Hand-over after the visit to the amateur-radio mail-order dealer

They want a manual antenna tuner under their own label. Their buyers run 50 ohm short-wave transmitters of 100 W that cut their power above a standing wave ratio (SWR) of 2:1. The tuner sits between set and aerial. We plan 3,000 a year. It is a middle-priced product for private buyers, so cost matters.

What they need:
- 1.8 to 30 MHz, 100 W of speech or Morse on every band, with a 20 W carrier while adjusting.
- Any load up to 4:1, at any phase, brought to 2:1 or better; also 600 ohm wires from 3.5 to 21 MHz.
- No power supply. The operator must see when output peaks, and be able to note settings and return to them.
- Settings stay put when the case is moved, yet turn easily with two fingers.
- A hand leaning on a knob, 10 N in any direction, breaks nothing. Nothing touched at the front may be live.
- At most 220 mm deep, 160 wide and 85 high over everything that sticks out; at most 1.2 kg without its cover.
- Coaxial plugs with 5/8-24 threads for set and aerial. Single wires and balanced line come with bare ends or single 4 mm plugs. An earth strap on an M4 bolt.
- Indoor use, 0 to 40 °C. RoHS applies.

The cover is a separate job; leave fixings for it. It is always on when transmitting.

We have sheet-metal cutting and folding, presses, lathes, mills, coil winding and a hand assembly bench with soldering. Outside we use moulders for plastics and rubber, die casters, platers, painters, printers, spring makers and the usual component distributors.

The designer's answer:

**What 1.8 MHz asks for**

The lowest band sets the size of everything. A 4:1 load can be as low as 12.5 ohm, and 100 W into that is 2.8 A.

The simplest circuit is an L-network, one coil and one capacitor. To bring 12.5 ohm up to 50 it needs a shunt reactance of 50/√3 = 29 ohm, which is 3,000 pF at 1.8 MHz. No air capacitor of that size fits the case, and switched fixed ones need another control and a changeover from one side to the other. A T-network, with a capacitor in series on each side and a coil to earth between them, gets by with about 190 pF each. At 1.8 MHz that is 465 ohm. With both capacitors closed on a 50 ohm load, the coil must then be about 235 ohm, or 21 µH.

The price is voltage. If a tenth of the power is lost in the coil, the output capacitor carries √(90/12.5) = 2.7 A, and 2.7 × 465 = 1.25 kV, or nearly 1.8 kV peak. Neither side of either capacitor is earthed. Those two facts decide the mechanical design.

With no supply allowed, everything is turned by hand: two capacitor knobs, and a 12-position switch for the coil.

**Fitting the coil between the capacitors**

The capacitors stand left and right, 95.2 mm apart on centres, with 60 mm between their end plates. The coil lies across that space. At 40 mm mean diameter and ten turns an inch, about 21 turns of 1 mm tinned copper give 9.5 µH. Reaching 24 µH in air would take some 45 turns, 115 mm long. That does not fit crosswise even at the full 160 mm width, and lengthwise it takes the balun's place. So the rest is a toroid: 37 turns on a T130-2 core give 37² × 11 nH = 15.1 µH, and 24.6 µH in total. A T94-2 would do for the inductance, but not for the heat of 100 W of Morse. It sits on top of the 4:1 balun for balanced line, on one post.

Eleven taps go to the switch, and the twelfth position leaves everything in circuit. On the first four positions a sector on the switch blade also earths the last tap; otherwise the unused turns could resonate with the toroid on the high bands. The coil has no frame. Four polycarbonate ribs space its turns, and it hangs on its taps: two stiff 1.3 mm wires pass beneath it and nine thinner ones meet it at the front.

**A capacitor for 1.8 kV**

Plates are 0.46 mm brass. Fixed plates repeat every 2.44 mm, with the moving ones midway, so the gap is 1.22 − 0.46 = 0.76 mm. At 3 kV/mm that holds 2.3 kV; a 0.5 mm gap would hold only 1.5. The overlap is about 314 mm², and 50 gaps give 8.85 × 50 × 314/0.76 = 183,000 in units of 10⁻³ pF, so 183 pF, or about 190 with the edges. That takes 25 fixed and 26 moving plates in each capacitor.

The plates' forks sit in grooves turned in the rods and the shaft, then are soldered. The grooves set the pitch, so plate position comes from one lathe set-up on each piece. End plates are moulded in glass-filled PPS, which insulates and stands soldering nearby.

The rotor must stay centred and hold its setting. A bowed steel spring behind the front end plate pushes the shaft rearward with about 30 N, until a retaining ring on the shaft meets the nose of the front bushing. A silvered bronze spring at the rear shoulder pushes back with 7 N and carries the current. With friction of 0.17 the torque is 0.17 × ((30 + 23) × 3.5 + 7 × 2.9) = 35 N mm, or 3.4 N at the knob's rim. The half-round plates weigh about 37 g, centred 6.7 mm off the axis, so they pull with only 2.4 N mm.

**Keeping the voltage off hands and case**

Each capacitor hangs by two studs from a notched phenolic board, riveted to a steel angle on the floor. The notch leaves 4.2 mm beside the live bushing. The metal shaft stops behind the front panel. An acetal rod pressed on its 3.5 mm stub goes on through a 10.5 mm hole to the knob, whose brass begins 7.7 mm beyond the live metal. From stub to panel is 4.4 mm, or about 3 mm with the rod pushed against the rim.

**Case and panels**

One steel blank makes floor, two panels and two low side flanges, which take the cover's screws. At 0.91 mm it weighs about 300 g; 1.5 mm sheet would add nearly 200 g and use up the mass allowance. It is also the earth return, so the zinc gets a trivalent passivation without sealer, which suits RoHS, and toothed washers and lugs bite through it. The coaxial sockets have plain nuts, so their contact resistance is to be checked.

The switch sits under an edgewise 50 µA meter, which a toothed bronze clip holds from behind. A divider, diode and capacitor feed the meter from the output. At 2.5 kohm the output is 500 V, and the 270k resistor takes 0.9 W of its 2 W. Its sensitivity control is on the rear panel. Engraved ticks round each knob let settings be noted.

**Making 3,000 a year**

There are 150,000 stator plates a year and more rotor plates, so both are stamped, with rounded corners and fork prongs about two thicknesses wide. The springs are stamped too. Chassis and meter clip change too little in cost to earn a die: they are laser-cut, the chassis then folded, with reliefs at the flange ends. Shafts, rods, bushings and extensions are turned. Boards are milled from sheet. End plates and ribs are moulded with 1° draft, and knobs are pressed round their brass bushes. Switch, meter, potentiometer, sockets, posts, cores and small hardware are bought, in standard panel sizes.

**Assembly**

Boards and angles are riveted on the bench, then to the floor. Rear-panel parts, detector and earth lugs follow. Coil and switch go in as one soldered unit. The post, balun and toroid are stacked and the toroid's bore is potted with silicone. Then come the meter and its clip. Each finished capacitor is lowered in behind its place and slid 16 mm forward, so that its rod passes through the panel. Knobs come last.

**Check against the brief**

- Loads to 4:1 at 2:1 or better: to be tested. I estimate 1.9 at worst, on 21 MHz, which is little margin.
- 600 ohm wires, 3.5 to 21 MHz: to be tested; estimated at about 2, right at the limit, so the taps are to be recalculated first. Wires of 2,500 ohm may stay near 3 on 3.5 and 18 MHz, and high loads will not match on 1.8.
- 100 W on every band: to be tested. The hardest case is Morse on 1.8 MHz, where the toroid takes a tenth of the power. With the key down 44% of the time that is 4.4 W, on 38 cm² of wound surface. By the core makers' rule the rise is (4,400/38)^0.83 = 52 K. That is for an open core; here the bore is potted and the cover is on. Into 12.5 ohm the toroid carries 4.5 A, so losing only 10 W takes a Q of about 340, which isn't shown; if it falls short, the core must grow. On a T94-2, with 21 cm², the rise would be 84 K, and Morse would have to stay at about 50 W.
- 20 W adjusting carrier: to be tested; on 1.8 MHz it puts 2 W into the toroid, for a rise of about 27 K. A steady 100 W on 28 MHz into the worst load would bring the first turns close to what the ribs bear; the instructions must forbid it.
- No supply, repeatable settings: met, with ticks every 18° and 12 switch detents.
- Visible peak: to be tested at 20 W into 12.5 ohm. That is 16 V, of which the divider leaves the diode only 0.27 V.
- Holding and turning: met by calculation, 35 against 2.4 N mm; the spring force is to be measured and may come out nearer 25 N.
- 10 N on a knob: to be tested. The board is thin and the capacitor is cantilevered from it, so a heavy hand moves the knob until the rod meets the panel, 2 mm off centre. By then the capacitor's rear end has swung 2 × 79/24 = 6.6 mm, with the case's side 4.7 mm away, so the board must be stiffened or the rear end supported.
- Nothing live at the front: met, with 7.7 mm from the stub to the knob's brass for at most 707 V peak.
- Size: met, 198 × 142 × 74 mm with the post heads unscrewed four turns, against 220 × 160 × 85.
- Mass: met by calculation, 1.0 kg against 1.2.
- Cover fixings: met, four M2.5 bushes in the side flanges.
- Plugs, wires and earth strap: met. The balanced posts are 25.4 mm apart, so a dual plug on 19 mm centres does not fit. For balanced line the user also has to link the single-wire post to one of them with a short wire outside.
- Indoor use and RoHS: open. A 40 °C room puts the toroid at 92 °C or more, to be measured under a cover. The finishes suit RoHS, but the bought parts still need their makers' declarations; the turned brass contains lead and relies on the exemption for copper alloys.
- Cost: not costed.

Plate gaps can shrink to 0.66 mm with turning tolerances, and further if the rods tilt. At 3 kV/mm, 0.66 mm holds 1.98 kV, which is little margin; if the test below fails, the pitch must grow or the tolerances shrink. The first capacitors get a voltage test at 2 kV peak, because with no loss in the coil they would see √(100/12.5) × 465 × √2 = 1,860 V.

design.py (build123d, millimetres) builds the pieces and their assembly, and ends with product, the parts list, where each made piece names the folder of its shop programs. Its other words: bodies: what moves as one, the first standing still; joins: how the copies of a body hold; joints: a tree, each at 0 in the pose drawn; holds_by: the pair that keeps a setting, or hand, or load; flexible: thin and springy; cables: drawn only; order: each copy with the way it comes from, and how far; show: about six seconds of the product at work; set: formed after fitting; in_place: wound, tied or threaded where it sits; yearly: how many are made in a year; spec: the ratings, loads, sizes and flows of such a product; tolerances: datums, sizes and fits that matter, by piece. Part 1 of 2:

FILE: design.py
"""T-network HF antenna tuner, 1.8 to 30 MHz, 100 W, without its cover. The front panel faces +x."""
from collections import namedtuple
from math import atan2, cos, degrees, hypot, radians, sin, tan

from build123d import *


# Chassis
DEPTH, WIDTH, HEIGHT = 152.4, 139.7, 68
SHEET, BEND_R, CORNER_R = 0.91, 0.91, 4.5
FLANGE_L, FLANGE_H, RELIEF = 141, 12, 1.2
FOOT_D, FOOT_H, FOOT_AT = 12, 6, (62, 56)
FLOOR, FRONT, REAR = FOOT_H + SHEET, DEPTH / 2, -DEPTH / 2
COVER_X, COVER_Z, INSERT_D = 63.5, 12, 3.6
AXIS_Z, SWITCH_Z = 41.5, 28.5
SHAFT_D, BUSH_D, SHAFT_HOLE, BUSH_HOLE = 6.35, 9.525, 10.5, 9.7  # 1/4 inch shafts, 3/8-32 bushings
KEY_R, KEY_W, KEY_T = 9.5, 2.4, 1  # locating lugs of the switch and the potentiometer
TICK_R, TICK_L, TICK_W, TICK_DEEP = 12, 2.5, 0.2, 0.3  # dial ticks
RIVET_D, RIVET_HOLE, M3_HOLE, WASHER_T = 3, 3.2, 3.4, 0.5
EARTH_AT, EARTH_HOLE = (54, 22), 4.5  # earth bolt, whose outer nut clamps the earth strap
LUGS, LUG_TURNS = [(-43, 27.5), (10, 18.5), (63, 32.5)], (-12, 90, -90)  # earth lugs on the floor
LUG_T, LUG_L, LUG_SCREW, LUG_HOLE = 0.4, 9, 3.5, 3.9

# Variable capacitors: z runs from the inside of the rear end plate to the knob, y is up
CAP_X, CAP_Y, SPAN = -23.5, 47.6, 67
END_W, END_UP, END_DOWN, END_R = 35, 17.5, 8.5, 2
END_T = 4.5
SEAT_D, TIGHT, SPARE_D, SPARE_AT = 8, 0.04, 2.5, (8, 6)
ROD_AT, ROD_D, TENON_D, TENON_OUT, EYELET_D, EYELET_T = 14, 3.2, 2.4, 1.1, 3, 0.5
STATORS, PITCH, PLATE_T, PLATE_PLAY, GROOVE_W = 25, 2.44, 0.46, 0.15, 0.5
ROTOR_R, STATOR_R, EAR_W, EAR_OUT = 15.5, 16, 4.4, 0.8
HUB_W, HUB_DOWN, NOTCH_R, STATOR_FOOT = 8.6, 2.5, 5.2, 1  # the plates' lower edges
BODY_D, PLAY, SHOULDER = 7.938, 0.05, 2  # the rotor shaft is turned from 5/16 inch bar
REAR_BORE, BEARING_T, SPIGOT_OUT = 4, 1, 1.2  # rear bearing and the bushing's inner end
BUSH_FLANGE, BUSH_FLANGE_L, BUSH_L, BUSH_PITCH = 11.1, 1.5, 11, 25.4 / 32
RING_BORE, RING_D, RING_T, RING_GROOVE = 5.6, 7.9, 0.64, 0.8  # crescent ring for a 1/4 inch shaft
RING_Z = SPAN + END_T + BUSH_L
ROTOR_Z, STATOR_Z = ([SPAN / 2 + (k - (count - 1) / 2) * PITCH for k in range(count)] for count in (STATORS + 1, STATORS))  # middles of the plates
SHAFT_END, STUB_D, STUB_KNURL, STUB_L = 88.5, 3.5, 3.58, 8  # knurled stub
LEAF_T, LEAF_R, TAB_W, TAB_L = 0.3, 0.8, 3.2, 11.5
LEAF_W, TOE_W, LEAF_CREST, LEAF_FOOT, LEAF_NECK, PRELOAD = 11, 5, 5.2, 8, 9.5, 0.5
LEAF_SIDE = [(TOE_W / 2, -LEAF_CREST), (LEAF_W / 2, -1), (LEAF_W / 2, 1), (TAB_W / 2, LEAF_NECK)]
LEAF_PATH = [(0, -LEAF_FOOT), (SHOULDER - LEAF_T, -LEAF_CREST), (SHOULDER - LEAF_T, LEAF_CREST),
             ((LEAF_T - SHOULDER) * LEAF_R / (END_UP - LEAF_CREST), END_UP + LEAF_R), (-TAB_L, END_UP + LEAF_R)]  # (z, y) of the face toward the end plate
TAB_Z = AXIS_Z + END_UP + LEAF_R
BRAKE_R, BRAKE_CREST, BRAKE_PRELOAD = 1.2, 4.2, 0.5  # friction spring
BRAKE_SIDE = [(TOE_W / 2, -LEAF_FOOT), (LEAF_W / 2, -3), (LEAF_W / 2, 3), (TOE_W / 2, LEAF_FOOT)]
BRAKE_PATH = [(0, -LEAF_FOOT), (SHOULDER - LEAF_T, -BRAKE_CREST), (SHOULDER - LEAF_T, BRAKE_CREST), (0, LEAF_FOOT)]

# Capacitor mounts
STUD_HOLE, STUD_L, SPACER_D, SPACER_L = 3.2, 16, 5.5, 3
BOARD_X = CAP_X + SPAN + END_T + SPACER_L
BOARD_W, BOARD_T, BOARD_UP, BOARD_FOOT, GAP_W, GAP_DOWN = 37, 1.5, 4.5, 10, 18, 9.5
ANGLE_T, ANGLE_FOOT, ANGLE_H, RIVET_X, RIVET_Y, RIVET_Z = 1.52, 13, 21, 7.5, 13, 22  # upright and its rivets

# Knobs
KNOB_X, KNOB_D, KNOB_L, SKIRT_L, FLUTES, FLUTE_R, FLUTE_DEEP = 79.2, 20.6, 14.5, 3.5, 6, 12, 1.2
KNOB_BORE, KNOB_DEEP, RECESS_D, RECESS_L, KNOB_BUSH_D, SET_D, SET_Z = 6.4, 10.5, 15.5, 1.5, 12.7, 3, 6.5
INLAY_D, INLAY_T, DRAFT = 15.4, 0.38, 1
SHAFT_TIP = KNOB_X + KNOB_DEEP - 0.5
EXTENSION_L = SHAFT_TIP - CAP_X - SHAFT_END

# Air coil, 9.5 microhenry: angles run from the front over the top
COIL_X, COIL_Z, COIL_R, COIL_PITCH, WIRE_D = 9.5, 40.5, 20, 2.54, 1
COIL_START, COIL_TURNS = 152, 20 + 320 / 360
RIB_ANGLES, RIB_W, RIB_IN, RIB_OUT, RIB_L, NOTCHES, NOTCH_W = (142, 52, -38, -128), 4.6, 1.3, 1.9, 56.5, 21, 1.15
POSITIONS, WAFER_X, WAFER_D, WAFER_T, LEG_AT, LEG_W = 12, 61, 27, 1.6, 15.5, 7  # switch
CONTACT_R, COMMON_R, CONTACT_L, CONTACT_W, CONTACT_T = 10.5, 6, 6, 2.4, 0.4
SHORTED, SECTOR_R, SECTOR_LAP, LONG_CLIP_R = 4, 8.3, 10, 7.8  # the first four positions also earth the last tap
TAP_ANGLE, TAP_TURNS, CARRY_ANGLE, CARRY_D = -8, [1, *range(2, 19, 2), 19], -90, 1.3
COIL_Y = -COIL_PITCH * (NOTCHES // 2 + (COIL_START - CARRY_ANGLE) / 360)  # the first and the last tap lie alike to either side

# Toroids
Toroid = namedtuple("Toroid", "bore outside height edge wire turns arc")
STACK = (-34, -6)
BALUN, LOADING = Toroid(19, 31, 23, 1.4, 1.6, 9, 306), Toroid(18, 34.1, 12.2, 2, 0.8, 37, 330)  # sizes over the tape, whose laps are thickest in the bore
BALUN_STARTS, LOADING_START = (190, 207), 125
DISC_D, DISC_T, DISC_BORE, SPIGOT_D, SPIGOT_L = 24, 4, 5.8, 16.4, 5
BALUN_Z = FLOOR + DISC_T + BALUN.wire
LOADING_Z = BALUN_Z + BALUN.height + BALUN.wire + DISC_T + LOADING.wire
PILLAR_AF, PILLAR_L, PILLAR_TAP, PILLAR_WASHER, PILLAR_SCREW = 5.5, 40, 10, 7, (3, 8, 5.7, 1.65)  # the post through both toroids
POTTING_D, POTTING_H, POTTING_DOME = 19.6, 8, 1.6

# Meter: x from the outside of the front panel, z from the bottom of the case
METER_Z, METER_W, METER_H, METER_L, METER_BULGE, PIVOT, SWING = 50, 47, 20, 34, 13.5, -20, 80
TERMINAL_AT = (-METER_L - 3.5, 16.5, 11)
CLIP_W, CLIP_H, CLIP_T, CLIP_BOW, CLIP_TEETH, CLIP_BITE = 64, 27, 0.46, 2, 6, 0.3

# Rear panel: (y, z)
SOCKETS, SOCKET_D, SOCKET_FLAT, SOCKET_PIN = [(-51, AXIS_Z), (51, AXIS_Z)], 15.875, 7.3, 15  # UHF, 5/8-24
RED_POSTS, BLACK_POSTS = [(-25.4, 54.7), (-25.4, 29.3)], [(0, 42), (22.5, 19)]  # the red pair, 1 inch apart, takes bare line or single plugs
POST_D, POST_FLAT, POST_IN, POST_OUT, POST_TIP, HOLE_PLAY = 7.94, 3.4, 12.5, 6, 21.7, 0.1  # 5/16-32, for 4 mm plugs
POT, POT_D, POT_LUGS = (22.5, AXIS_Z), 24, (-5, 0, 5)
TAG_X, TAG_PITCH, TAG_TOP, EYES, LEAD_D = -48, 9.5, 22, ((-0.9, -4.3), (0.9, -4.3), (0, -1)), 0.6
TAGS = [LUGS[0][1] + k * TAG_PITCH for k in range(3)]

UP, DOWN = (Align.CENTER, Align.CENTER, Align.MIN), (Align.CENTER, Align.CENTER, Align.MAX)
CUT = Mode.SUBTRACT


def ahead(x, y, z):
    """A piece's z toward the front, its y up."""
    return Location(Plane((x, y, z), x_dir=(0, 1, 0), z_dir=(1, 0, 0)))


def astern(x, y, z):
    """A piece's z toward the rear, its y up."""
    return Location(Plane((x, y, z), x_dir=(0, -1, 0), z_dir=(-1, 0, 0)))


def polar(r, angle):
    return r * cos(radians(angle)), r * sin(radians(angle))


def turned(*profile):
    """A solid of revolution about z, from (diameter, z) corners."""
    with BuildPart() as piece:
        with BuildSketch(Plane.XZ):
            Polygon(*[(d / 2, z) for d, z in profile], align=None)
        revolve(axis=Axis.Z)
    return piece.part


def ring(bore, outside, length, z=0):
    return turned((bore, z), (outside, z), (outside, z + length), (bore, z + length))


def wire(points, d, radius):
    with BuildPart() as piece:
        with BuildLine() as path:
            FilletPolyline(*points, radius=radius)
        with BuildSketch(Plane(points[0], z_dir=Vector(points[1]) - Vector(points[0]))):
            Circle(d / 2)
        sweep(path=path.wire())
    return piece.part


def keyed(d, flat):
    """A circle with a flat below its centre."""
    with BuildSketch() as shape:
        Circle(d / 2)
        with Locations((0, -flat - d / 2)):
            Rectangle(d, d, mode=CUT)
    return shape.sketch


# ---- Chassis
def channel(width, height):
    with BuildSketch() as section:
        with Locations((0, FOOT_H + height)):
            RectangleRounded(width, 2 * height, BEND_R + SHEET)
            RectangleRounded(width - 2 * SHEET, 2 * (height - SHEET), BEND_R, mode=CUT)
            Rectangle(width, height, align=(Align.CENTER, Align.MIN), mode=CUT)
    return section.sketch


def control_hole():
    """For a 3/8 inch bushing and the locating lug below it."""
    with BuildSketch() as holes:
        Circle(BUSH_HOLE / 2)
        with Locations((0, -KEY_R)):
            RectangleRounded(KEY_W + 0.2, KEY_T + 0.8, 0.2)
    return holes.sketch


def front_holes():
    with BuildSketch() as holes:
        with Locations((-CAP_Y, AXIS_Z), (CAP_Y, AXIS_Z)):
            Circle(SHAFT_HOLE / 2)
        with Locations((0, SWITCH_Z)):
            add(control_hole())
        with Locations((0, METER_Z + METER_H / 2)):
            RectangleRounded(METER_W + 0.5, METER_H + 0.5, 0.5)
    return holes.sketch


def rear_holes():
    socket, post = keyed(SOCKET_D + 2 * HOLE_PLAY, SOCKET_FLAT + HOLE_PLAY), keyed(POST_D + 2 * HOLE_PLAY, POST_FLAT + HOLE_PLAY)
    with BuildSketch() as holes:
        with Locations(*SOCKETS):
            add(socket)
        with Locations(*RED_POSTS, *BLACK_POSTS):
            add(post)
        with Locations(POT):
            add(control_hole())
        with Locations(EARTH_AT):
            Circle(EARTH_HOLE / 2)
    return holes.sketch


FLOOR_RIVETS = [(BOARD_X - RIVET_X, y + s * RIVET_Y) for y in (-CAP_Y, CAP_Y) for s in (-1, 1)]


def floor_holes():
    with BuildSketch() as holes:
        for places, d in (FLOOR_RIVETS, RIVET_HOLE), (LUGS, LUG_HOLE), ([STACK], M3_HOLE):
            with Locations(*places):
                Circle(d / 2)
        with GridLocations(FLANGE_L + RELIEF, WIDTH, 2, 2):
            SlotOverall(2 * (BEND_R + SHEET + RELIEF), RELIEF, rotation=90)
    return holes.sketch


# Dial ticks as (y, z, angle): 0 to 10 over each capacitor's half turn, one for each switch position
TICKS = [(y, AXIS_Z, 18 * k) for y in (-CAP_Y, CAP_Y) for k in range(11)] + [(0, SWITCH_Z, 360 / POSITIONS * k) for k in range(POSITIONS)]


def make_chassis():
    with BuildPart() as chassis:
        with BuildSketch(Plane.XZ):
            add(channel(DEPTH, HEIGHT))
        extrude(amount=WIDTH / 2, both=True)
        fillet(chassis.edges().filter_by(Axis.X).group_by(Axis.Z)[-1], CORNER_R)
        Box(FLANGE_L, WIDTH, 2 * FLOOR, mode=CUT)
        with BuildSketch(Plane.YZ):
            add(channel(WIDTH, FLANGE_H))
        extrude(amount=FLANGE_L / 2, both=True)
        for plane, holes in (Plane.YZ.offset(FRONT - SHEET), front_holes()), (Plane.YZ.offset(REAR), rear_holes()), (Plane.XY.offset(FOOT_H), floor_holes()):
            with BuildSketch(plane):
                add(holes)
            extrude(amount=SHEET, mode=CUT)
        with Locations((-COVER_X, 0, COVER_Z), (COVER_X, 0, COVER_Z)):
            Cylinder(INSERT_D / 2, WIDTH, rotation=(90, 0, 0), mode=CUT)
        with BuildSketch(Plane.YZ.offset(FRONT)):
            with Locations(*[Pos(y, z) * Rot(Z=a) * Pos(TICK_R + TICK_L / 2, 0) for y, z, a in TICKS]):
                Rectangle(TICK_L, TICK_W)
        extrude(amount=-TICK_DEEP, mode=CUT)
    return chassis.part


def make_angle():
    with BuildPart() as angle:
        Box(ANGLE_FOOT, BOARD_W, ANGLE_H, align=(Align.MAX, Align.CENTER, Align.MIN))
        with Locations((-ANGLE_T, 0, ANGLE_T)):
            Box(ANGLE_FOOT, BOARD_W, ANGLE_H, align=(Align.MAX, Align.CENTER, Align.MIN), mode=CUT)
        for x, z, r in (0, 0, BEND_R + ANGLE_T), (-ANGLE_T, ANGLE_T, BEND_R):
            fillet(angle.edges().sort_by_distance((x, 0, z))[0], r)
        with Locations((-RIVET_X, -RIVET_Y), (-RIVET_X, RIVET_Y)):
            Hole(RIVET_HOLE / 2)
        with Locations(*[ahead(0, y, RIVET_Z - FLOOR) for y in (-RIVET_Y, RIVET_Y)]):
            Hole(RIVET_HOLE / 2)
    return angle.part


def make_board():
    with BuildPart() as board:
        with BuildSketch() as outline:
            with Locations((0, BOARD_UP)):
                Rectangle(BOARD_W, BOARD_UP + AXIS_Z - BOARD_FOOT, align=(Align.CENTER, Align.MAX))
                Rectangle(GAP_W, BOARD_UP + GAP_DOWN, align=(Align.CENTER, Align.MAX), mode=CUT)
            fillet(outline.vertices().group_by(Axis.Y)[1], 2)
            with GridLocations(2 * ROD_AT, 0, 2, 1):
                Circle(M3_HOLE / 2, mode=CUT)
            with Locations((-RIVET_Y, RIVET_Z - AXIS_Z), (RIVET_Y, RIVET_Z - AXIS_Z)):
                Circle(RIVET_HOLE / 2, mode=CUT)
        extrude(amount=BOARD_T)
    return board.part


# ---- Variable capacitor: 51 plates, 0.76 mm gaps, about 190 pF
# Each plate's fork sits in a groove, which sets its place; a comb holds the plates square and in line while they are soldered.
def make_end_plate(seat=SEAT_D):
    with BuildPart() as plate:
        with BuildSketch():
            with Locations((0, (END_UP - END_DOWN) / 2)):
                RectangleRounded(END_W, END_UP + END_DOWN, END_R)
        extrude(amount=END_T, taper=DRAFT)
        fillet(plate.edges().group_by(Axis.Z)[-1], 0.6)
        Hole(seat / 2)
        with Locations((0, ROD_AT)):
            Hole(SPARE_D / 2)
        for (x, y), d in ((ROD_AT, ROD_AT), EYELET_D), ((ROD_AT, 0), STUD_HOLE), (SPARE_AT, SPARE_D):
            with Locations((-x, y), (x, y)):
                Hole(d / 2)
    return plate.part


def make_rod_eyelet():
    """Rolled over in the bare end plate. The rod's tenon is soldered into it, with the shaft lining up both bearings."""
    with BuildPart() as eyelet:
        add(bored([(4, -EYELET_T), (5.4, -0.2), (5.4, 0), (EYELET_D, 0), (EYELET_D, END_T), (4.6, END_T), (4.6, END_T + 0.7)], TENON_D + 0.1))
        fillet(eyelet.edges().group_by(Axis.Z)[-1].sort_by(SortBy.RADIUS)[-1], 0.6)
    return eyelet.part


def make_stator_rod():
    with BuildPart() as rod:
        add(bored([*ROD_END, *[(d, SPAN - z) for d, z in reversed(ROD_END)]], 0))
        with Locations(*[(0, 0, z - GROOVE_W / 2) for z in STATOR_Z]):
            add(ring(TENON_D, 2 * ROD_D, GROOVE_W), mode=CUT)
    return rod.part


def make_stator_plate():
    ears = [Pos(side * ROD_AT, ROD_AT) * Rot(Z=90 - 45 * side) for side in (-1, 1)]
    with BuildPart() as plate:
        with BuildSketch() as outline:
            Circle(STATOR_R)
            with Locations(*[ear * Pos(EAR_OUT, 0) for ear in ears]):
                Rectangle(STATOR_R, EAR_W, align=(Align.MAX, Align.CENTER))
            fillet([v for v in outline.vertices() if v.Y > STATOR_FOOT and abs(hypot(v.X, v.Y) - STATOR_R) < 0.01], 3)
            with Locations((0, STATOR_FOOT)):
                Rectangle(4 * STATOR_R, 2 * STATOR_R, align=(Align.CENTER, Align.MAX), mode=CUT)
            Circle(NOTCH_R, mode=CUT)
            fillet(outline.vertices().group_by(Axis.Y)[0], 1)
            with Locations(*[ear * Pos(ROD_D, 0) for ear in ears]):
                SlotCenterToCenter(2 * ROD_D, TENON_D + PLATE_PLAY, mode=CUT)
            fillet(outline.vertices().sort_by_distance((0, 0))[-8:], 0.3)
        extrude(amount=PLATE_T)
    return plate.part


def make_rotor_plate():
    with BuildPart() as plate:
        with BuildSketch() as outline:
            Circle(ROTOR_R)
            Rectangle(2 * ROTOR_R, ROTOR_R, align=(Align.CENTER, Align.MAX), mode=CUT)
            Rectangle(HUB_W, 2 * HUB_DOWN)
            fillet(outline.vertices().filter_by_position(Axis.Y, -0.01, 0.01), 1)
            with Locations((0, -HUB_DOWN)):
                SlotCenterToCenter(2 * HUB_DOWN, SHAFT_D + PLATE_PLAY, rotation=90, mode=CUT)
            fillet(outline.vertices().group_by(Axis.Y)[0], 0.3)
        extrude(amount=PLATE_T)
    return plate.part


# Turned outlines as (diameter, z)
PIN_D, JOURNAL_D, JOURNAL_Z, STUB_END = REAR_BORE - PLAY, SHAFT_D - PLAY, SPAN - SHOULDER, SHAFT_END + STUB_L
ROD_END = [(TENON_D - 0.8, -END_T - TENON_OUT), (TENON_D, 0.4 - END_T - TENON_OUT), (TENON_D, EYELET_T), (ROD_D, EYELET_T)]
SHAFT_REAR = [(PIN_D - 0.8, -END_T - 1), (PIN_D, -END_T - 0.6), (PIN_D, SHOULDER), (BODY_D - 0.4, SHOULDER), (BODY_D, SHOULDER + 0.2)]
JOURNAL = [(BODY_D, JOURNAL_Z - 0.2), (BODY_D - 0.4, JOURNAL_Z), (JOURNAL_D, JOURNAL_Z), (JOURNAL_D, SHAFT_END - 0.3), (JOURNAL_D - 0.6, SHAFT_END)]
STUB = [(STUB_KNURL, SHAFT_END), (STUB_KNURL, STUB_END - 0.5), (STUB_D - 1, STUB_END)]
BUSH_SPIGOT = [(SEAT_D - 0.6, -END_T - SPIGOT_OUT), (SEAT_D + TIGHT, 0.3 - END_T - SPIGOT_OUT), (SEAT_D + TIGHT, 0), (BUSH_FLANGE, 0)]
BUSH_NOSE = [(BUSH_FLANGE, BUSH_FLANGE_L), (BUSH_D, BUSH_FLANGE_L), (BUSH_D, BUSH_L - 0.6), (BUSH_D - 1.2, BUSH_L)]
BEARING = [(BUSH_D, -BEARING_T), (BUSH_D, 0), (SEAT_D + TIGHT, 0), (SEAT_D + TIGHT, END_T - 0.4), (SEAT_D - 0.8, END_T)]


def bored(outline, bore):
    return turned((bore, outline[0][1]), *outline, (bore, outline[-1][1]))


def make_rotor_shaft():
    with BuildPart() as shaft:
        add(bored(SHAFT_REAR + JOURNAL + STUB, 0))
        with Locations(*[(0, 0, z - GROOVE_W / 2) for z in ROTOR_Z]):
            add(ring(SHAFT_D, 2 * BODY_D, GROOVE_W), mode=CUT)
        add(ring(RING_BORE, BODY_D, RING_GROOVE, RING_Z + RING_T - RING_GROOVE), mode=CUT)
    return shaft.part


def make_bushing():
    return bored(BUSH_SPIGOT + BUSH_NOSE, SHAFT_D)


def make_rear_bearing():
    return bored(BEARING, REAR_BORE)


def make_thrust_ring():
    """It bears on the bushing's nose, which centres the rotor and takes any push on the knob."""
    with BuildPart() as clip:
        add(ring(RING_BORE, RING_D, RING_T))
        Box(RING_BORE - 0.6, RING_D, RING_T, align=(Align.CENTER, Align.MIN, Align.MIN), mode=CUT)
    return clip.part


def make_stud_screw():
    # Its knurled neck is pressed into the end plate, so that it cannot turn with the nut
    return bored([(4.6, -0.5), (4.6, 0), (STUD_HOLE + 0.08, 0), (STUD_HOLE + 0.08, 2.3), (3, 2.6), (3, STUD_L - 0.4), (2.3, STUD_L)], 0)


def make_shaft_extension():
    with BuildPart() as rod:
        Cylinder(SHAFT_D / 2, EXTENSION_L, align=UP)
        chamfer(rod.edges().sort_by(Axis.Z)[-1], 0.4)
        Cylinder(STUB_D / 2, STUB_L + 1, align=UP, mode=CUT)
    return rod.part

def bowed_leaf(path, radius, side, shaft_d):
    with BuildPart() as leaf:
        with BuildSketch(Plane.ZY):
            with BuildLine():
                FilletPolyline(*path, radius=radius)
                offset(amount=LEAF_T, side=Side.RIGHT)
            make_face()
        extrude(amount=LEAF_W / 2, both=True)
        with BuildSketch():
            side = [(side[0][0], -END_DOWN - 1), *side, (side[-1][0], 2 * END_UP)]
            Polygon(*side, *[(-x, y) for x, y in reversed(side)], align=None)
            Circle(shaft_d / 2 + 0.1, mode=CUT)
        extrude(amount=TAB_L, both=True, mode=Mode.INTERSECT)
    return leaf.part

def make_contact_spring():
    """It wipes the shaft's rear shoulder with 7 N, under contact grease, and carries the rotor's current."""
    return bowed_leaf(LEAF_PATH, LEAF_R, LEAF_SIDE, REAR_BORE)


def make_friction_spring():
    """Its 30 N draw the thrust ring onto the bushing and hold the setting with about 35 N mm; the rods carry none of it."""
    return bowed_leaf(BRAKE_PATH, BRAKE_R, BRAKE_SIDE, SHAFT_D)


# ---- Knobs
def make_knob(set_screw=True):
    lean = tan(radians(DRAFT))
    with BuildPart() as knob:
        Cone(KNOB_D / 2, KNOB_D / 2 - lean * KNOB_L, KNOB_L, align=UP)
        with Locations((0, 0, SKIRT_L)), PolarLocations(KNOB_D / 2 + FLUTE_R - FLUTE_DEEP, FLUTES, 90):
            Cone(FLUTE_R, FLUTE_R + lean * KNOB_L, KNOB_L, align=UP, mode=CUT)
        fillet(knob.edges().group_by(Axis.Z)[-1], 0.5)
        Cone(RECESS_D / 2, RECESS_D / 2 - 0.2, RECESS_L, align=UP, mode=CUT)
        Cylinder(KNOB_BUSH_D / 2, KNOB_DEEP, align=UP, mode=CUT)
        with Locations((0, 0, KNOB_L)):
            Cylinder(INLAY_D / 2 + 0.1, INLAY_T, align=DOWN, mode=CUT)
        if set_screw:
            with Locations((0, 0, SET_Z)):
                Cylinder(M3_HOLE / 2, KNOB_D, rotation=(0, 90, 0), align=UP, mode=CUT)
    return knob.part


def make_knob_bush():
    # Knurled and moulded in, then drilled and tapped for the set screw through the knob's hole
    with BuildPart() as bush:
        add(ring(KNOB_BORE, KNOB_BUSH_D, KNOB_DEEP - RECESS_L, RECESS_L))
        with Locations((0, 0, SET_Z)):
            Cylinder(SET_D / 2, KNOB_D, rotation=(0, 90, 0), align=UP, mode=CUT)
    return bush.part


def make_knob_inlay():
    with BuildPart() as inlay:
        with BuildSketch():
            Circle(INLAY_D / 2)
            with Locations((-4.5, 0)):
                SlotOverall(4, 0.8, mode=CUT)  # index line
        extrude(amount=INLAY_T)
    return inlay.part


# ---- Air coil and its taps
def on_coil(turn, angle, r=COIL_R):
    x, z = polar(r, angle)
    return Vector(COIL_X + x, COIL_Y + COIL_PITCH * (turn + (COIL_START - angle) / 360), COIL_Z + z)


def on_switch(position, x, r=CONTACT_R):
    y, z = polar(r, 240 - position * 360 / POSITIONS)
    return Vector(x, y, SWITCH_Z + z)


def make_air_coil():
    with BuildPart() as coil:
        with BuildLine():
            path = Helix(COIL_PITCH, COIL_PITCH * COIL_TURNS, COIL_R)
        with BuildSketch(Plane(path @ 0, z_dir=path % 0)):
            Circle(WIRE_D / 2)
        sweep(is_frenet=True)
    return coil.part


def make_coil_rib():
    with BuildPart() as rib:
        with BuildSketch():
            RectangleRounded(RIB_W, RIB_L, 0.8)
        extrude(amount=RIB_IN + RIB_OUT, taper=DRAFT)
        fillet(rib.edges().group_by(Axis.Z)[-1], 0.6)
        with BuildSketch(Plane.YZ):
            with GridLocations(COIL_PITCH, 0, NOTCHES, 1):
                SlotOverall(2 * RIB_IN + WIRE_D + 0.04, NOTCH_W, rotation=90)
            with Locations((0, RIB_IN + RIB_OUT + 0.2)), GridLocations(COIL_PITCH, 0, NOTCHES - 1, 1):
                Circle(0.6)  # a bead stands over each turn
        extrude(amount=RIB_W, both=True, mode=CUT)
    return rib.part


# The first and the last tap are hard-drawn wires that pass under the coil's middle and are lapped onto the outside of their turns.
# They carry the coil as struts; the nine taps between them, 18 mm higher, are its ties
TAP_FROM = on_switch(10, WAFER_X - 1, CONTACT_R + (CONTACT_T + CARRY_D) / 2)
TAP_TO = on_coil(TAP_TURNS[-1], CARRY_ANGLE, COIL_R + (WIRE_D + CARRY_D) / 2)
TAP_RUN, TAP_RISE = TAP_FROM.X - TAP_TO.X + 3, hypot(TAP_TO.Y - TAP_FROM.Y, TAP_TO.Z - TAP_FROM.Z)
TAP_PATH, TAP_R = [(0, 0, 0), (-11, 0, 0), (-29, TAP_RISE, 0), (-TAP_RUN, TAP_RISE, 0)], 3


def make_tap_wire():
    return wire(TAP_PATH, CARRY_D, TAP_R)


# ---- Toroids
def make_core(bore, outside, height, edge, *_):
    with BuildPart() as core:
        add(ring(bore, outside, height))
        fillet(core.edges().filter_by(GeomType.CIRCLE), edge)
    return core.part


def make_winding(bore, outside, height, edge, d, turns, arc):
    inner, outer, low, high = (bore - d) / 2, (outside + d) / 2, -d / 2, height + d / 2
    corners = (inner, low), (inner, high), (outer, high), (outer, low)
    points, middle = [(*polar(r, arc * k / turns), z) for k in range(turns + 1) for r, z in corners], (inner + outer) / 2
    return wire([(middle, 0, high), *points[2:-2], (*polar(middle, arc), high)], d, edge + d / 2)


def make_balun_tape():
    r, top, edge = BALUN.outside / 2 + BALUN.wire, BALUN.height + BALUN.wire, BALUN.edge + BALUN.wire
    with BuildPart() as tape:
        with BuildSketch(Plane.XZ):
            with BuildLine():
                side = Line((r, top - 17), (r, top - edge))
                JernArc(side @ 1, (0, 1), edge, 55)
                offset(amount=0.25, side=Side.RIGHT)
            make_face()
        revolve(axis=Axis.Z)
    return tape.part


def make_toroid_spacer():
    """A rubber pad that grips the post's corners; its spigot is a push fit in the balun's turns."""
    with BuildPart() as spacer:
        add(bored([(DISC_D, 0), (DISC_D - 0.14, DISC_T), (SPIGOT_D, DISC_T), (SPIGOT_D - 0.2, DISC_T + SPIGOT_L)], DISC_BORE))
        fillet(spacer.edges().filter_by(GeomType.CIRCLE).group_by(Axis.Z)[1].sort_by(SortBy.RADIUS)[0], 1)
        fillet(spacer.edges().group_by(Axis.Z)[-1].sort_by(SortBy.RADIUS)[-1], 1)
    return spacer.part


def make_toroid_post():
    with BuildPart() as post:
        with BuildSketch():
            RegularPolygon(PILLAR_AF / 2, 6, major_radius=False)
        extrude(amount=PILLAR_L)
        with Locations((0, 0, 0), (0, 0, PILLAR_L - PILLAR_TAP)):
            Cylinder(1.5, PILLAR_TAP, align=UP, mode=CUT)
    return post.part


def make_toroid_potting():
    """Poured into the upper toroid's bore, it sets between the turns and under the post's washer: it holds the stack with no load on the enamel."""
    bore, outside, height, edge, d, *_ = LOADING
    top = FLOOR + PILLAR_L - LOADING_Z + d
    with BuildPart() as potting:
        with BuildSketch(Plane.XZ):
            with BuildLine():
                side = Polyline((0, POTTING_H + POTTING_DOME), (0, 0), (POTTING_D / 2, 0), (POTTING_D / 2, POTTING_H))
                TangentArc(side @ 0, side @ 1, tangent=(1, 0))
            make_face()
        revolve(axis=Axis.Z)
        with Locations((0, 0, d / 2)):
            add(make_core(bore - d, outside + d, height + d, edge + d / 2), mode=CUT)
        with BuildSketch():
            RegularPolygon(PILLAR_AF / 2, 6, major_radius=False)
        extrude(amount=top, mode=CUT)
        with Locations((0, 0, top)):
            Cylinder(PILLAR_WASHER / 2, WASHER_T, align=UP, mode=CUT)
        with Locations((0, 0, top + WASHER_T)):
            add(make_screw(*PILLAR_SCREW), mode=CUT)
    return potting.part


# ---- Meter, 50 microampere, and its clip
def make_meter_case():
    half = METER_W / 2
    with BuildPart() as case:
        with BuildSketch():
            with BuildLine():
                side = [(1.5, half), (-22, half), (-27, half - 3.5), (-METER_L, half - 3.5)]
                Polyline(*side, *[(x, -y) for x, y in reversed(side)])
                ThreePointArc((1.5, -half), (METER_BULGE, 0), (1.5, half))
            make_face()
        body = extrude(amount=METER_H)
        room = offset(body, -1.2, kind=Kind.INTERSECTION, mode=Mode.PRIVATE)
        with Locations((-METER_L, 0, METER_H)), GridLocations(0, METER_W, 1, 2):  # steps at the rear corners
            Box(20, 18, 6, mode=CUT)
            room -= Box(22.4, 20.4, 8.4, mode=Mode.PRIVATE)
        with Locations((0.75, 0, METER_H / 2)):
            Box(1.5, METER_W + 3, METER_H + 3)
        with Locations((1 - METER_L, 0, METER_H)), GridLocations(0, 22, 1, 2):
            Cylinder(3, 4, align=DOWN)
            Hole(0.8, 1)
        with Locations((-5, 0, METER_H)), GridLocations(0, 31, 1, 2):
            Hole(3.2, 0.2)
        with Locations((PIVOT - 8, 0, METER_H)):
            Hole(2, 2)  # for setting the zero
        add(room, mode=CUT)
    return case.part


def make_meter_frame():
    # Base and pivot bridge of the movement
    with BuildPart() as frame:
        with Locations((PIVOT + 3, 0, 1.2)):
            Box(28, 24, 5, align=UP)
        with Locations((PIVOT + 7.75, 0, 5.7)):
            Box(3.5, 13, 1, align=UP, mode=CUT)
        with Locations((PIVOT - 9.5, 0, 6.2)):
            Box(3, 8, 11, align=UP)
        with BuildSketch(Plane.XY.offset(17.2)):
            with Locations((PIVOT - 5.5, 0)):
                Rectangle(11, 8)
            with Locations((PIVOT, 0)):
                Circle(4.5)
        extrude(amount=1)
        with Locations((PIVOT, 0, 4.2)):
            Cylinder(0.65, METER_H, align=UP, mode=CUT)
    return frame.part


def make_meter_coil():
    with BuildPart() as coil:
        with BuildSketch(Plane.YZ):
            RectangleRounded(13, 9, 3)
        extrude(amount=3.5)
    return coil.part


def make_meter_scale():
    with BuildPart() as dial:
        with BuildSketch(Plane.XZ):
            with Locations((28, 7)):
                Rectangle(0.6, 14)
        revolve(axis=Axis.Z, revolution_arc=SWING + 6)
        with Locations((0, 0, 11)), PolarLocations(28.3, 11, 3, SWING, endpoint=True):
            Box(0.4, 0.4, 4, mode=CUT)
    return dial.part


def make_meter_pointer():
    with BuildPart() as pointer:
        Cylinder(0.6, 14.3, align=UP)
        add(wire([(0, 0, 12), (29.2, 0, 12), (29.2, 0, 3)], 0.5, 0.5))
    return pointer.part


def make_meter_terminal():
    with BuildPart() as terminal:
        Box(7, 0.5, 4)
    return terminal.part


CLIP_R = (CLIP_W**2 / 4 + CLIP_BOW**2) / (2 * CLIP_BOW)


def clip_window():
    """Saw teeth at both ends bite into the meter's case."""
    step = (METER_H + 0.6) / CLIP_TEETH / 2
    side = [(METER_W / 2 + (-CLIP_BITE if k % 2 else 1.2), (k - CLIP_TEETH) * step) for k in range(2 * CLIP_TEETH + 1)]
    with BuildSketch() as window:
        Polygon(*side, *[(-x, -y) for x, y in side], align=None)
        fillet([v for v in window.vertices() if abs(v.X) > METER_W / 2], 0.3)
    return window.sketch


def make_meter_clip():
    with BuildPart() as clip:
        with BuildSketch(Plane.XZ):
            with BuildLine():
                SagittaArc((-CLIP_W / 2, 0), (CLIP_W / 2, 0), CLIP_BOW)
                offset(amount=CLIP_T, side=Side.LEFT)
            make_face()
        extrude(amount=CLIP_H / 2, both=True)
        with BuildSketch():
            add(clip_window())
        extrude(amount=2 * CLIP_BOW, mode=CUT)
    return clip.part


# ---- Bought panel parts: z points out of the panel
def make_nut(d, flats, height):
    with BuildPart() as nut:
        with BuildSketch():
            RegularPolygon(flats / 2, 6, major_radius=False)
        extrude(amount=height)
        edge = 0.06 * flats
        add(bored([(flats, 0), (1.2 * flats, edge), (1.2 * flats, height - edge + 0.01), (flats, height)], d), mode=Mode.INTERSECT)
    return nut.part


def make_lock_washer(bore, outside, teeth):
    # Its twisted teeth are drawn flat
    with BuildPart() as washer:
        add(ring(bore, outside, WASHER_T))
        with PolarLocations(outside / 2, teeth):
            Box(1.2, 0.8, WASHER_T, align=UP, mode=CUT)
    return washer.part


def make_screw(d, length, head, height, slot=0.0):
    with BuildPart() as screw:
        Cylinder(head / 2, height, align=UP)
        fillet(screw.edges().sort_by(Axis.Z)[-1], 0.6 * height)
        Cylinder(d / 2, length, align=DOWN)
        with BuildSketch(Plane.XY.offset(height)):
            Rectangle(slot, head) if slot else RegularPolygon(0.38 * d, 6)
        extrude(amount=-height / 2, mode=CUT)
    return screw.part


def make_rivet(grip):
    with BuildPart() as rivet:
        with BuildSketch(Plane.XZ):
            with BuildLine():
                shank = Polyline((2.6, 0), (RIVET_D / 2, 0), (RIVET_D / 2, -grip), (2.6, -grip))
                TangentArc((0, 1.8), shank @ 0, tangent=(1, 0))
                TangentArc((0, -grip - 1.8), shank @ 1, tangent=(1, 0))
                Line((0, 1.8), (0, -grip - 1.8))
            make_face()
        revolve(axis=Axis.Z)
    return rivet.part


def make_cover_insert():
    return bored([(4.4, -SHEET - 0.6), (4.4, -SHEET), (INSERT_D, -SHEET), (INSERT_D, 0), (4.8, 0), (4.8, 1)], 2.5)


def make_socket():
    with BuildPart() as socket:
        with BuildSketch():
            add(keyed(SOCKET_D, SOCKET_FLAT))
        extrude(amount=-7)
        add(bored([(13, -8.8), (14, -7), (14, 0), (19, 0), (19, 1.5), (SOCKET_D, 1.5), (SOCKET_D, 13.5)], 0))
        Hole(5.5)
        with Locations((0, 0, 13.5)), PolarLocations(SOCKET_D / 2 - 1, 16):
            Box(4, 1.6, 1.6, rotation=(45, 0, 0), mode=CUT)
    return socket.part


def make_socket_pin():
    return turned((0, -SOCKET_PIN), (2.6, -SOCKET_PIN), (3, -9), (5, -9), (5, 11.5), (4, 11.5), (4, 0), (0, 0))


def make_post_body():
    with BuildPart() as body:
        with BuildSketch():
            add(keyed(POST_D, POST_FLAT))
        extrude(amount=-POST_IN)
        Cylinder(5.6, POST_OUT - 1, align=UP)
        Hole(1.5)
    return body.part


def make_post_stud():
    with BuildPart() as stud:
        add(turned((0, -POST_TIP), (1.8, -POST_TIP), (1.8, -17.5), (3, -17.5), (3, POST_OUT - 1), (8.5, POST_OUT - 1), (8.5, POST_OUT),
                   (6, POST_OUT), (6, 21), (4, 21), (4, 10), (0, 10)))
        with Locations((0, 0, -POST_IN - 1.5)):
            add(make_nut(2, 5, 1.5))
        with Locations((0, 0, POST_OUT + 1.2)):
            Cylinder(1, 7, rotation=(90, 0, 0), mode=CUT)  # wire hole
    return stud.part


def make_post_head():
    with BuildPart() as head:
        add(bored([(10.8, 0), (10.4, 17.5), (8, 19)], 6))
        with Locations((0, 0, 2.5)), PolarLocations(5.7, 12):
            Cylinder(0.9, 17, align=UP, mode=CUT)
    return head.part


def key_lug():
    """It stands in the panel's slot, and keeps a control's body from turning."""
    with BuildPart() as lug:
        with Locations((0, -BUSH_D / 2)):
            Box(KEY_W, KEY_R - BUSH_D / 2, KEY_T, align=(Align.CENTER, Align.MAX, Align.MAX))
        with Locations((0, -KEY_R, -KEY_T)):
            Box(KEY_W, KEY_T, KEY_T + 1.5, align=UP)
    return lug.part


def make_pot_body():
    with BuildPart() as body:
        add(bored([(POT_D - 1.5, -12), (POT_D, -11.2), (POT_D, -3.2), (12, -3.2), (12, 0), (BUSH_D, 0), (BUSH_D, 6.5)], 0))
        add(key_lug())
        with Locations((0, 0, -3.2)), PolarLocations(POT_D / 2 - 1.2, 4, 55):
            Box(2, 3.5, 2, align=UP)  # the can's folded tabs
        with Locations((0, 0, -10)), PolarLocations(POT_D / 2, 1, 50):
            Box(3, 2, 4, mode=CUT)  # lanced end stop
        with Locations((0, 0, -3)):
            Cylinder(3.05, 10, align=UP, mode=CUT)
    return body.part


def make_pot_wafer():
    with BuildPart() as wafer:
        with BuildSketch(Plane.XY.offset(-3.2)):
            Circle(POT_D / 2)
            Rectangle(14.5, 14, align=(Align.MAX, Align.CENTER))
            Circle(6, mode=CUT)
            with PolarLocations(POT_D / 2 - 0.7, 4, 55):
                Rectangle(3, 3.5, mode=CUT)
        extrude(amount=1.5)
    return wafer.part


def make_pot_shaft():
    with BuildPart() as shaft:
        add(bored([(6, -3), (6, 20), (5.2, 20.5)], 0))
        with Locations((0, 0, 10)), PolarLocations(3, 18):
            Box(0.55, 0.55, 11, rotation=(0, 0, 45), align=UP, mode=CUT)
    return shaft.part


def make_contact(before=0.0):
    with BuildPart() as contact:
        with BuildSketch(Plane.XY.offset(before)):
            Rectangle(CONTACT_T, CONTACT_W)
        extrude(amount=-before - CONTACT_L)
    return contact.part


SWITCH_L = FRONT - SHEET - WAFER_X - WAFER_T
CONTACTS = [*PolarLocations(CONTACT_R, POSITIONS), Pos(COMMON_R, 0)]


def make_switch_frame():
    # Under the meter; its earthed legs land 4.3 mm from the nearest contacts
    with BuildPart() as frame:
        Box(2 * LEG_AT + 1, LEG_W, SWITCH_L, align=DOWN)
        with Locations((0, 0, -1)):
            Box(2 * LEG_AT - 1, LEG_W, SWITCH_L, align=DOWN, mode=CUT)
        with Locations((0, 0, -4)):
            Box(4 * LEG_AT, 2.6, 4, mode=CUT)
        add(bored([(19, -7), (19, -1), (WAFER_D, -1), (WAFER_D, 0), (BUSH_D, 0), (BUSH_D, 4.8)], 0))
        add(key_lug())
        Hole((SHAFT_D + PLAY) / 2)
    return frame.part


def make_switch_wafer():
    with BuildPart() as wafer:
        with BuildSketch():
            Circle(WAFER_D / 2)
            RectangleRounded(2 * LEG_AT + 2, LEG_W + 2, 1)
            Circle(SHAFT_D / 2 + 0.5, mode=CUT)
        extrude(amount=WAFER_T)
        with Locations(*CONTACTS):
            Box(CONTACT_T, CONTACT_W, WAFER_T, align=UP, mode=CUT)
    return wafer.part


def make_switch_long_clip():
    """It reaches in from the last tap's contact to the blade's sector."""
    with BuildPart() as clip:
        with Locations((-CONTACT_T / 2, 0, WAFER_T)):
            Box(CONTACT_R - CONTACT_T / 2 - LONG_CLIP_R, CONTACT_W, CONTACT_T, align=(Align.MAX, Align.CENTER, Align.MIN))
    return clip.part


def make_switch_shaft():
    """Its blade joins the common contact to one of the twelve; the detent is inside the frame.
    On the high bands the blade's sector shorts the unused turns, which would otherwise resonate with the loading toroid."""
    first, last = (180 + steps * 360 / POSITIONS for steps in (2, SHORTED + 1))
    with BuildPart() as shaft:
        add(bored([(SHAFT_D, -SWITCH_L - WAFER_T), (SHAFT_D, -8), (12, -8), (12, -7), (SHAFT_D, -7), (SHAFT_D, SHAFT_TIP - FRONT + SHEET)], 0))
        with BuildSketch(Plane.XY.offset(CONTACT_T - SWITCH_L)):
            Circle(SECTOR_R)
            Polygon((0, 0), polar(WAFER_D, first - SECTOR_LAP), polar(WAFER_D, last + SECTOR_LAP), align=None, mode=Mode.INTERSECT)
            Circle(COMMON_R + CONTACT_T)
            Rectangle(CONTACT_R + 0.7, CONTACT_W, align=(Align.MAX, Align.CENTER))
        extrude(amount=CONTACT_T)
    return shaft.part


# ---- Detector, wired on a tag strip. At 100 W into 2.5 kohm (500 V) the sampling resistor takes 0.9 W, and the diode stays under its 100 V
def make_earth_lug():
    with BuildPart() as lug:
        with BuildSketch():
            Circle(4.2)
            with PolarLocations(4.7, 6, 90):
                Circle(0.9, mode=CUT)
            Polygon((2, -3.2), (LUG_L + 1.5, -1.4), (LUG_L + 1.5, 1.4), (2, 3.2), align=None)
            Circle(LUG_HOLE / 2, mode=CUT)
        extrude(amount=LUG_T)
    return lug.part


def make_tag_strip():
    with BuildPart() as strip:
        with BuildSketch(Plane.YZ):
            Rectangle(3 * TAG_PITCH, 7)
            with GridLocations(TAG_PITCH, 0, 3, 1):
                Circle(1, mode=CUT)
        extrude(amount=-1.2)
    return strip.part


def make_tag(foot=False):
    with BuildPart() as tag:
        with BuildSketch(Plane.YZ):
            Rectangle(3.5, 11, align=(Align.CENTER, Align.MAX))
            with Locations(*EYES):
                Circle(LEAD_D / 2 + 0.05, mode=CUT)
        extrude(amount=LUG_T)
        with Locations(astern(0, 0, -9)):
            add(bored([(2, 0), (2, 1.2), (3, 1.2), (3, 1.5)], 0))
        if foot:
            with Locations((0, 0, FLOOR - TAG_TOP)):
                Box(LUG_T, 7.5, 6, align=(Align.MIN, Align.CENTER, Align.MIN))
                Box(9, 7.5, LUG_T, align=(Align.MIN, Align.CENTER, Align.MIN))
            with Locations((LUGS[0][0] - TAG_X, 0)):
                Hole(LUG_HOLE / 2)
    return tag.part


def make_leaded(path, at, way, d, length):
    """A cylinder or disc on its two formed leads."""
    with BuildPart() as part:
        with Locations(Plane(at, z_dir=way)):
            Cylinder(d / 2, length)
        fillet(part.edges().filter_by(GeomType.CIRCLE), min(d, length) / 3)
        add(wire(path, LEAD_D, 0.8))
    return part.part


def eye(tag, k):
    return Vector(TAG_X + 1, TAGS[tag] + EYES[k][0], TAG_TOP + EYES[k][1])


def make_axial(a, b, d, length):
    out = Vector(-4.3, 0, 0)
    return make_leaded([a, a + out, b + out, b], (a + b) / 2 + out, b - a, d, length)


def make_sampling_resistor():
    top, foot = Vector(CAP_X - TAB_L - 1, CAP_Y, TAB_Z - LEAD_D / 2), Vector(TAG_X + LUG_T + LEAD_D / 2, TAGS[2] + 1, TAG_TOP + 2)
    return make_leaded([top + (3, 0, 0), top, foot, foot - (0, 0, 8)], top + (foot - top) * 0.45, foot - top, 3.8, 10)

def make_smoothing_capacitor():
    at = Vector(TAG_X - 9.5, TAGS[0] + TAG_PITCH / 2, FLOOR + 3)
    shape = (-LEAD_D / 2, TAG_TOP), (-LEAD_D / 2, TAG_TOP - 4.8), (-3, TAG_TOP - 4.8), (-4, at.Z)
    a, b = ([(TAG_X + x, y, z) for x, z in shape] for y in (TAGS[0] + 1, TAGS[1] - 1))
    return make_leaded([*a, at, *reversed(b)], at, (0, 0, 1), 10, 2.5)


def make_bypass_capacitor():
    x, y, z = TERMINAL_AT[0] + 1.5, TERMINAL_AT[1] + 1, TERMINAL_AT[2] + 2 + LEAD_D / 2
    return make_leaded([(x, -y, z), (x, -10, z), (x, 0, z - 3), (x, 10, z), (x, y, z)], (x, 0, z - 3), (1, 0, 0), 14, 2.6)

if __name__ == "__main__":
    caps = [ahead(CAP_X, y, AXIS_Z) for y in (-CAP_Y, CAP_Y)]
    studs = [cap * Pos(x, 0) for cap in caps for x in (-ROD_AT, ROD_AT)]
    knobs = [ahead(KNOB_X, y, z) for y, z in ((-CAP_Y, AXIS_Z), (CAP_Y, AXIS_Z), (0, SWITCH_Z))]
    sockets, reds, blacks = ([astern(REAR, *at) for at in places] for places in (SOCKETS, RED_POSTS, BLACK_POSTS))
    pot, earth, switch = astern(REAR + SHEET, *POT), astern(REAR, *EARTH_AT), ahead(FRONT - SHEET, 0, SWITCH_Z)
    meter, inside, flip = Pos(FRONT, 0, METER_Z), Pos(Z=-SHEET) * Rot(180, 0, 0), Rot(0, 180, 0)
    ends = [cap * at for cap in caps for at in (flip, Pos(Z=SPAN))]
    lugs = [Pos(*at, FLOOR + LUG_T * (k == 0)) * Rot(Z=a) for k, (at, a) in enumerate(zip(LUGS, LUG_TURNS))]
    coil = Location(Plane((COIL_X, COIL_Y, COIL_Z), x_dir=on_coil(0, COIL_START) - (COIL_X, COIL_Y, COIL_Z), z_dir=(0, 1, 0)))
    ribs = [Pos(on_coil(NOTCHES // 2, a, COIL_R - RIB_IN)) * Rot(Y=90 - a) for a in RIB_ANGLES]
    tilt = degrees(atan2(TAP_TO.Z - TAP_FROM.Z, TAP_TO.Y - TAP_FROM.Y))
    taps = [Pos(TAP_FROM.X, s * TAP_FROM.Y, TAP_FROM.Z) * Rot(X=90 - s * (90 - tilt)) for s in (-1, 1)]
    board_z = SPAN + END_T + SPACER_L

    angle, board, end_plate, rod, stator, rotor = make_angle(), make_board(), make_end_plate(), make_stator_rod(), make_stator_plate(), make_rotor_plate()
    shaft, bushing, bearing, leaf, brake = make_rotor_shaft(), make_bushing(), make_rear_bearing(), make_contact_spring(), make_friction_spring()
    eyelet, extension, knob, inlay, rib, tap = make_rod_eyelet(), make_shaft_extension(), make_knob(), make_knob_inlay(), make_coil_rib(), make_tap_wire()
    disc, pair, contact, socket, lug = make_toroid_spacer(), make_winding(*BALUN), make_contact(WAFER_T + CONTACT_T), make_socket(), make_earth_lug()
    post, post_stud, post_head, panel_nut = make_post_body(), make_post_stud(), make_post_head(), make_nut(BUSH_D, 12.7, 2.4)
    floor_rivet, board_rivet = make_rivet(SHEET + ANGLE_T), make_rivet(ANGLE_T + BOARD_T)

    assembly = Compound(children=[
        Location() * make_chassis(),  # Chassis-1
        *[at * Pos(Z=FOOT_H) * turned((0, 0), (FOOT_D, 0), (FOOT_D - 1.9, -FOOT_H), (0, -FOOT_H)) for at in GridLocations(2 * FOOT_AT[0], 2 * FOOT_AT[1], 2, 2)],  # Foot
        *[Pos(x, s * WIDTH / 2, COVER_Z) * Rot(X=-90 * s) * make_cover_insert() for x in (-COVER_X, COVER_X) for s in (-1, 1)],  # Cover insert
        *[Pos(BOARD_X, y, FLOOR) * angle for y in (-CAP_Y, CAP_Y)],  # Angle
        *[cap * Pos(Z=board_z) * board for cap in caps],  # Board
        *[Pos(*at, FLOOR + ANGLE_T) * floor_rivet for at in FLOOR_RIVETS],  # Floor rivet
        *[ahead(BOARD_X + BOARD_T, y, RIVET_Z) * board_rivet for _, y in FLOOR_RIVETS],  # Board rivet
        *[at * end_plate for at in ends],  # End plate
        *[at * Pos(x, ROD_AT) * eyelet for at in ends for x in (-ROD_AT, ROD_AT)],  # Rod eyelet
        *[at * Pos(Y=ROD_AT) * rod for at in studs],  # Stator rod
        *[cap * Pos(Z=z - PLATE_T / 2) * stator for cap in caps for z in STATOR_Z],  # Stator plate
        *[cap * Pos(Z=z - PLATE_T / 2) * rotor for cap in caps for z in ROTOR_Z],  # Rotor plate
        *[cap * shaft for cap in caps],  # Rotor shaft
        *[cap * Pos(Z=RING_Z) * make_thrust_ring() for cap in caps],  # Thrust ring
        *[cap * Pos(Z=SPAN + END_T) * bushing for cap in caps],  # Bushing
        *[cap * flip * bearing for cap in caps],  # Rear bearing
        *[cap * leaf for cap in caps],  # Contact spring
        *[cap * Pos(Z=SPAN) * flip * brake for cap in caps],  # Friction spring
        *[cap * Pos(Z=SHAFT_END) * extension for cap in caps],  # Shaft extension
        *[at * Pos(Z=SPAN) * make_stud_screw() for at in studs],  # Stud screw
        *[at * ring(STUD_HOLE, SPACER_D, SPACER_L, SPAN + END_T) for at in studs],  # Stud spacer
        *[at * Pos(Z=board_z + BOARD_T) * make_lock_washer(3.2, 6, 9) for at in studs],  # Stud washer
        *[at * Pos(Z=board_z + BOARD_T + WASHER_T) * make_nut(3, 5.5, 2.4) for at in studs],  # Stud nut
        *[at * knob for at in knobs],  # Knob
        *[at * make_knob_bush() for at in knobs],  # Knob bush
        *[at * Pos(Z=KNOB_L - INLAY_T) * inlay for at in knobs],  # Knob inlay
        *[at * Pos(SHAFT_D / 2 + 6, 0, SET_Z) * Rot(Y=90) * bored([(2.3, -6), (SET_D, -5.6), (SET_D, 0)], 0) for at in knobs],  # Set screw
        coil * make_air_coil(),  # Air coil-1
        *[at * rib for at in ribs],  # Coil rib
        *[at * tap for at in taps],  # Tap wire
        switch * make_switch_frame(),  # Switch frame-1
        ahead(WAFER_X, 0, SWITCH_Z) * make_switch_wafer(),  # Switch wafer-1
        *[ahead(WAFER_X, 0, SWITCH_Z) * at * contact for at in CONTACTS],  # Switch contact
        ahead(WAFER_X, 0, SWITCH_Z) * CONTACTS[10] * make_switch_long_clip(),  # Switch long clip-1
        switch * make_switch_shaft(),  # Switch shaft-1
        *[at * Pos(Z=SHEET) * make_lock_washer(BUSH_HOLE, 14, 14) for at in (switch, pot)],  # Panel washer
        *[at * Pos(Z=SHEET + WASHER_T) * panel_nut for at in (switch, pot)],  # Panel nut
        *[Pos(*STACK, z) * at * disc for z, at in ((FLOOR, Pos()), (LOADING_Z - LOADING.wire, flip))],  # Toroid spacer
        Pos(*STACK, BALUN_Z) * make_core(*BALUN),  # Balun core-1
        *[Pos(*STACK, BALUN_Z) * Rot(Z=a) * pair for a in BALUN_STARTS],  # Balun winding
        Pos(*STACK, BALUN_Z) * make_balun_tape(),  # Balun tape-1
        Pos(*STACK, LOADING_Z) * make_core(*LOADING),  # Loading core-1
        Pos(*STACK, LOADING_Z) * Rot(Z=LOADING_START) * make_winding(*LOADING),  # Loading winding-1
        Pos(*STACK, FLOOR) * make_toroid_post(),  # Toroid post-1
        Pos(*STACK, FLOOR + PILLAR_L) * ring(3.2, PILLAR_WASHER, WASHER_T),  # Toroid washer-1
        *[Pos(*STACK, z) * at * make_screw(*PILLAR_SCREW) for z, at in ((FOOT_H, flip), (FLOOR + PILLAR_L + WASHER_T, Pos()))],  # Toroid screw
        Pos(*STACK, LOADING_Z - LOADING.wire) * make_toroid_potting(),  # Toroid potting-1
        meter * make_meter_case(),  # Meter case-1
        meter * make_meter_frame(),  # Meter frame-1
        meter * Pos(PIVOT, 0, 6.2) * ring(2, 12, 8),  # Meter magnet-1
        meter * Pos(PIVOT + 6, 0, 10.2) * make_meter_coil(),  # Meter coil-1
        meter * Pos(PIVOT, 0, 1.2) * Rot(Z=-SWING / 2 - 3) * make_meter_scale(),  # Meter scale-1
        meter * Pos(PIVOT, 0, 4.2) * Rot(Z=-SWING / 2) * make_meter_pointer(),  # Meter pointer-1
        *[meter * Pos(TERMINAL_AT[0], s * TERMINAL_AT[1], TERMINAL_AT[2]) * make_meter_terminal() for s in (-1, 1)],  # Meter terminal
        astern(FRONT - SHEET, 0, METER_Z + METER_H / 2) * make_meter_clip(),  # Meter clip-1
        *[at * socket for at in sockets],  # Socket
        *[at * ring(5, 11, 20, -8.5) for at in sockets],  # Socket insulator
        *[at * make_socket_pin() for at in sockets],  # Socket pin
        *[at * inside * make_nut(SOCKET_D, 19, 2.4) for at in sockets],  # Socket nut
        *[at * post for at in reds],  # Red post
        *[at * post for at in blacks],  # Black post
        *[at * post_stud for at in reds],  # Red post stud
        *[at * post_stud for at in blacks],  # Black post stud
        *[at * Pos(Z=POST_OUT) * post_head for at in reds],  # Red post head
        *[at * Pos(Z=POST_OUT) * post_head for at in blacks],  # Black post head
        *[at * inside * make_nut(POST_D, 11.1, 3.2) for at in reds + blacks],  # Post nut
        pot * make_pot_body(),  # Pot body-1
        pot * make_pot_wafer(),  # Pot wafer-1
        *[pot * Pos(-14, y, -3.2) * make_contact() for y in POT_LUGS],  # Pot lug
        pot * make_pot_shaft(),  # Pot shaft-1
        earth * inside * make_screw(4, 16, 8, 3.1),  # Earth bolt-1
        earth * make_lock_washer(4.3, 8, 9),  # Earth lock washer-1
        *[earth * Pos(Z=WASHER_T + z) * make_nut(4, 7, 3.2) for z in (0, 4)],  # Earth nut
